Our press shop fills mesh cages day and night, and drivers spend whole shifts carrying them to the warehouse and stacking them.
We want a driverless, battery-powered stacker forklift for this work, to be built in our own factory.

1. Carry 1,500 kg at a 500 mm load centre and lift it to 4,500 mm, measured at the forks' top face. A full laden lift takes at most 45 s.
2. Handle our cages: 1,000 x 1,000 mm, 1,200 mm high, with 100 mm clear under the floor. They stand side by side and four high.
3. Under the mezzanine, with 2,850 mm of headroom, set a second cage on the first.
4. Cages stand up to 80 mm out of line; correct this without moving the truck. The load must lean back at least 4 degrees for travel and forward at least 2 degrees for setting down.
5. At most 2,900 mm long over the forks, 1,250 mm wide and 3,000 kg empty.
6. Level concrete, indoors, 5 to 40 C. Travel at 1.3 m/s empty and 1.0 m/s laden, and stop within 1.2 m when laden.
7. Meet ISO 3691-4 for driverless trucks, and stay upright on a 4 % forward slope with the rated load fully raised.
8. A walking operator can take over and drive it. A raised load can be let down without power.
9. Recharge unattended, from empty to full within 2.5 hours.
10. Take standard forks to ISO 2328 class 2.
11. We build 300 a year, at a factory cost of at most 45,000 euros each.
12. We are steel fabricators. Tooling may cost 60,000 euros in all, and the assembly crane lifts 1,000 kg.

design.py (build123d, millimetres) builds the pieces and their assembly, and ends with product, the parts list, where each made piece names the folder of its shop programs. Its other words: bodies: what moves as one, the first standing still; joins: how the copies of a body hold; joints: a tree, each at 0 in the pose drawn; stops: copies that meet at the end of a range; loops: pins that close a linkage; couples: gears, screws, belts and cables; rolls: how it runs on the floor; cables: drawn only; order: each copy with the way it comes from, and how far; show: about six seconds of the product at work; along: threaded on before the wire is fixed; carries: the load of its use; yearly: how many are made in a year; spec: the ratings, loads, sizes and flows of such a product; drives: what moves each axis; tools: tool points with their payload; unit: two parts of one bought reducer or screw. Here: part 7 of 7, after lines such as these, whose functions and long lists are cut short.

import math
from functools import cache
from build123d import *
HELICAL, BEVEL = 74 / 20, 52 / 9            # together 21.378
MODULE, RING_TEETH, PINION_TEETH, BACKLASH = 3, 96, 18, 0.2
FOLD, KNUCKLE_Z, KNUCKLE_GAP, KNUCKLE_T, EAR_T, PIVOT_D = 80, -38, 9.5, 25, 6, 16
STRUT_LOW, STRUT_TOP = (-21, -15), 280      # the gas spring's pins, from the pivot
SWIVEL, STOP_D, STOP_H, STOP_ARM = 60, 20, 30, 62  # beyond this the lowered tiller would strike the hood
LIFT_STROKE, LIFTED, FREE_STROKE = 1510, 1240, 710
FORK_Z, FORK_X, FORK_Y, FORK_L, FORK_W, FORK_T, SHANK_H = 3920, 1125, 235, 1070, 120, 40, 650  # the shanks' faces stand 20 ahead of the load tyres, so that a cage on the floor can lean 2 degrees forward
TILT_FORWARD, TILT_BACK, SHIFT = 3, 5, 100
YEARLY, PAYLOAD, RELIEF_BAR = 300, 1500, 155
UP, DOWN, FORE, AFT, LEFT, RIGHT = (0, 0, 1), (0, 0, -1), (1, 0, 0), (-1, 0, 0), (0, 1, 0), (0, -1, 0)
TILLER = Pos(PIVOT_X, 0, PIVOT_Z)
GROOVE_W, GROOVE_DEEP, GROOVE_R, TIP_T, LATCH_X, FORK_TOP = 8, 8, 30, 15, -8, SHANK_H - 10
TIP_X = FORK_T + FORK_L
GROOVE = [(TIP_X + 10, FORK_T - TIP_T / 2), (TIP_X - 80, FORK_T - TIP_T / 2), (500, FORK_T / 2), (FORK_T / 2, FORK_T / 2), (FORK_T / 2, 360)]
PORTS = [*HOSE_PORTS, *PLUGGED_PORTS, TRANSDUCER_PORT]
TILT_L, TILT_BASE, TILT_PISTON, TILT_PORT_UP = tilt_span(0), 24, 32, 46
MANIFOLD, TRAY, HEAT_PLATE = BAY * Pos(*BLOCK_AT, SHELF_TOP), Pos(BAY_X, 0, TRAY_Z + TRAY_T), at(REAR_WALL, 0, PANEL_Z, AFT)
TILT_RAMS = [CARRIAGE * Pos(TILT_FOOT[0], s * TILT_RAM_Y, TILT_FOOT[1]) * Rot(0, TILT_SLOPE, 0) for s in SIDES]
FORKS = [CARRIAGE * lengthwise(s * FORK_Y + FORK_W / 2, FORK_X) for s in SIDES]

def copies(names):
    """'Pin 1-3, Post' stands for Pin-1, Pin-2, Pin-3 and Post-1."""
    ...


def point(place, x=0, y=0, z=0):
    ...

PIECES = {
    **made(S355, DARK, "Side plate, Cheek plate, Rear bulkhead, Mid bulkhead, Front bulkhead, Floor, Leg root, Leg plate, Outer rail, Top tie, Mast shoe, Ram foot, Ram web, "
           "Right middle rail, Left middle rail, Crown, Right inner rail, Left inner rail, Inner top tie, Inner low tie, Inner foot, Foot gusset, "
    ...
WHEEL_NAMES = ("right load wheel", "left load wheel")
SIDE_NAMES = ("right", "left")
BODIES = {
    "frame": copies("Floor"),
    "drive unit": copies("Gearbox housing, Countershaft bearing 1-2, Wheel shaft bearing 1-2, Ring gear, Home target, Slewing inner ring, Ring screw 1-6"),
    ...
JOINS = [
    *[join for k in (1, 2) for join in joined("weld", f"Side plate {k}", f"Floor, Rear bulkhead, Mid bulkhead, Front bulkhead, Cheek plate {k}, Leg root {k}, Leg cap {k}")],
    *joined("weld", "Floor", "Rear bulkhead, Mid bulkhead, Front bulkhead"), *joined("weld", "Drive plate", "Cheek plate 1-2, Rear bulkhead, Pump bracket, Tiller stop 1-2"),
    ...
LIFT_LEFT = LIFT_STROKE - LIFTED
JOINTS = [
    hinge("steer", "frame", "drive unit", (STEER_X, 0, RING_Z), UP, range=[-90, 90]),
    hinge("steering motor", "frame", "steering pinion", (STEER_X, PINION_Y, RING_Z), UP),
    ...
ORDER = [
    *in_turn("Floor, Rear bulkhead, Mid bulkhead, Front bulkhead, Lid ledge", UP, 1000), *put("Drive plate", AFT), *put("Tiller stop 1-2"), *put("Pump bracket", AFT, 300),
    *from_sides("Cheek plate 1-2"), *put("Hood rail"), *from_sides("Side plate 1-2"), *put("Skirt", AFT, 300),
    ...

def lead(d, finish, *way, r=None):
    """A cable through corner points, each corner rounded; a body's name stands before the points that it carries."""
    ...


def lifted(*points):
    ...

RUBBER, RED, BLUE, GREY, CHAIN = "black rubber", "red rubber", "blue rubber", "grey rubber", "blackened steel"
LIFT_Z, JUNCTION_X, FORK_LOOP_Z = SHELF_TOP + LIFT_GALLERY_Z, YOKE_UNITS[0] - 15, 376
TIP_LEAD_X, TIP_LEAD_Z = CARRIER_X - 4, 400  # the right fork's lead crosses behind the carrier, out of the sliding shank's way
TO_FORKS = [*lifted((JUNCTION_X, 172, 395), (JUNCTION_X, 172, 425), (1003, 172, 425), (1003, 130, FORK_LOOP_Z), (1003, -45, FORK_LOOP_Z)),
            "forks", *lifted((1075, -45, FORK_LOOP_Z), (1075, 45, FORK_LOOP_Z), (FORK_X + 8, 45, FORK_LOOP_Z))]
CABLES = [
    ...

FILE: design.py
    *[lead(4, GREY, "carriage", *TO_FORKS, *lifted(*turn), *[point(fork, x, z, FORK_W - GROOVE_DEEP / 2) for x, z in [(FORK_T / 2, 345), *GROOVE[-2:0:-1], (TIP_X - 32, GROOVE[0][1])]], r=GROOVE_R) for fork, turn in zip(FORKS, (
        [(FORK_X + 8, -10, TIP_LEAD_Z), (TIP_LEAD_X, -48, TIP_LEAD_Z), (TIP_LEAD_X, -170, TIP_LEAD_Z), (1097, -195, TIP_LEAD_Z), (1097, -320, FORK_LOOP_Z), (FORK_X + 20, -320, FORK_LOOP_Z)],
        [(FORK_X + 20, 160, FORK_LOOP_Z)]))],
]

product = {
    "name": f"Driverless counterbalanced stacker, {PAYLOAD} kg to 4500 mm",
    "yearly": YEARLY,
    "pieces": PIECES,
    "bodies": BODIES,
    "joins": JOINS,
    "joints": JOINTS,
    "stops": [{"joint": joint, "at": end, "between": copies(pair)} for joint, end, pair in (
        ("mast", -LIFTED, "Lift piston, Lift base"), ("mast", LIFT_LEFT, "Lift piston, Lift gland"),
        ("free lift", -FREE_STROKE, "Free piston, Free base"), ("free lift", 0, "Free piston, Free gland"),
        ("side shift", -SHIFT, "Shift rod, Shift barrel"), ("side shift", SHIFT, "Shift rod, Shift barrel"),
        ("tiller swivel", SWIVEL, "Knuckle base, Tiller stop 1"), ("tiller swivel", -SWIVEL, "Knuckle base, Tiller stop 2"),
        ("tiller fold", 0, "Tiller tube, Knuckle cheek"), ("tiller fold", FOLD, "Tiller tube, Knuckle cheek"))],
    "loops": [*[{"between": [f"{side} tilt rod", "tilt frame"], "at": point(ram, TILT_L), "axis": list(RIGHT)} for side, ram in zip(SIDE_NAMES, TILT_RAMS)],
              {"between": ["gas tube", "tiller"], "at": point(TILLER, z=STRUT_TOP), "axis": list(RIGHT)}],
    "couples": [
        {"follows": "steering motor", "drive": "steer", "ratio": -RING_TEETH / PINION_TEETH, "between": copies("Steering pinion, Ring gear")},
        {"follows": "countershaft", "drive": "drive", "ratio": BEVEL, "between": copies("Countershaft, Wheel shaft"), "unit": True},
        {"follows": "traction motor", "drive": "countershaft", "ratio": -HELICAL, "between": copies("Input pinion, Countershaft"), "unit": True},
        {"follows": "inner stage", "drive": "mast", "ratio": 1, "cable": True},
        {"follows": "carriage", "drive": "free lift", "ratio": 2, "cable": True},
    ],
    "rolls": {"along": list(FORE), "wheels": [["drive", "Drive tyre-1"], *[[name, f"Load tyre-{k}"] for k, name in enumerate(WHEEL_NAMES, 1)]], "driven_by": "drive"},
    "drives": [
        {"joint": "drive", "by": copies("Traction stator, Traction rotor"), "rated": 230, "peak": 600, "speed": 690, "brake": True, "with": "steer"},
        {"joint": "steer", "by": copies("Steering motor, Steering shaft"), "rated": 270, "peak": 600, "speed": 60},
        # Peaks are at the relief pressure, for the side shift on its rod side. Mast and tilt each have two cylinders, rated together, of which one is named;
        # what holds these four axes is not a brake but a shut poppet or load-holding valve
        {"joint": "mast", "by": copies("Lift barrel, Lift rod"), "rated": 44000, "peak": 49000, "speed": 60, "brake": True},
        {"joint": "free lift", "by": copies("Free barrel, Free rod"), "rated": 53000, "peak": 59500, "speed": 60, "brake": True},
        {"joint": "tilt", "by": copies("Tilt barrel, Tilt rod"), "rated": 13000, "peak": 14500, "speed": 2, "brake": True},
        {"joint": "side shift", "by": copies("Shift barrel, Shift rod"), "rated": 20000, "peak": 22500, "speed": 40, "brake": True},
    ],
    "tools": [{"on": "Fork carrier-1", "at": [FORK_X + FORK_T + 500, 0, FORK_Z + FORK_T], "payload_kg": PAYLOAD}],
    "carries": [{"on": copies("Fork 1-2"), "newtons": round(PAYLOAD * 9.81)}],
    "cables": CABLES,
    "order": ORDER,
    "show": [
        {"move": {"tilt": TILT_BACK, "side shift": 60}, "seconds": 0.8},
        {"move": {"mast": -LIFTED}, "seconds": 1.3},
        {"move": {"free lift": -620, "side shift": 0}, "seconds": 1},
        {"move": {"drive": -400}, "seconds": 1},
        {"move": {"steer": 60, "tiller swivel": 40, "tiller fold": 45}, "seconds": 0.6},
        {"move": {"steer": 0, "tiller swivel": 0, "tiller fold": 0}, "seconds": 0.5},
        {"move": {"drive": 0, "free lift": 0}, "seconds": 1.1},
        {"move": {"mast": 0, "tilt": 0}, "seconds": 1.3},
    ],
    "spec": {"grams": 2770000, "volts": 24,
             "loads": [{"in": barrel, "bar": RELIEF_BAR} for barrel in copies("Lift barrel, Free barrel")],
             "flows": [{"of": "oil", "bar": RELIEF_BAR, "in": point(MANIFOLD * PORTS[k], z=-5), "out": point(MANIFOLD * PORTS[k + 3], z=-5), "bore": 5} for k in range(3)]},  # the galleries; only the valves join them
}
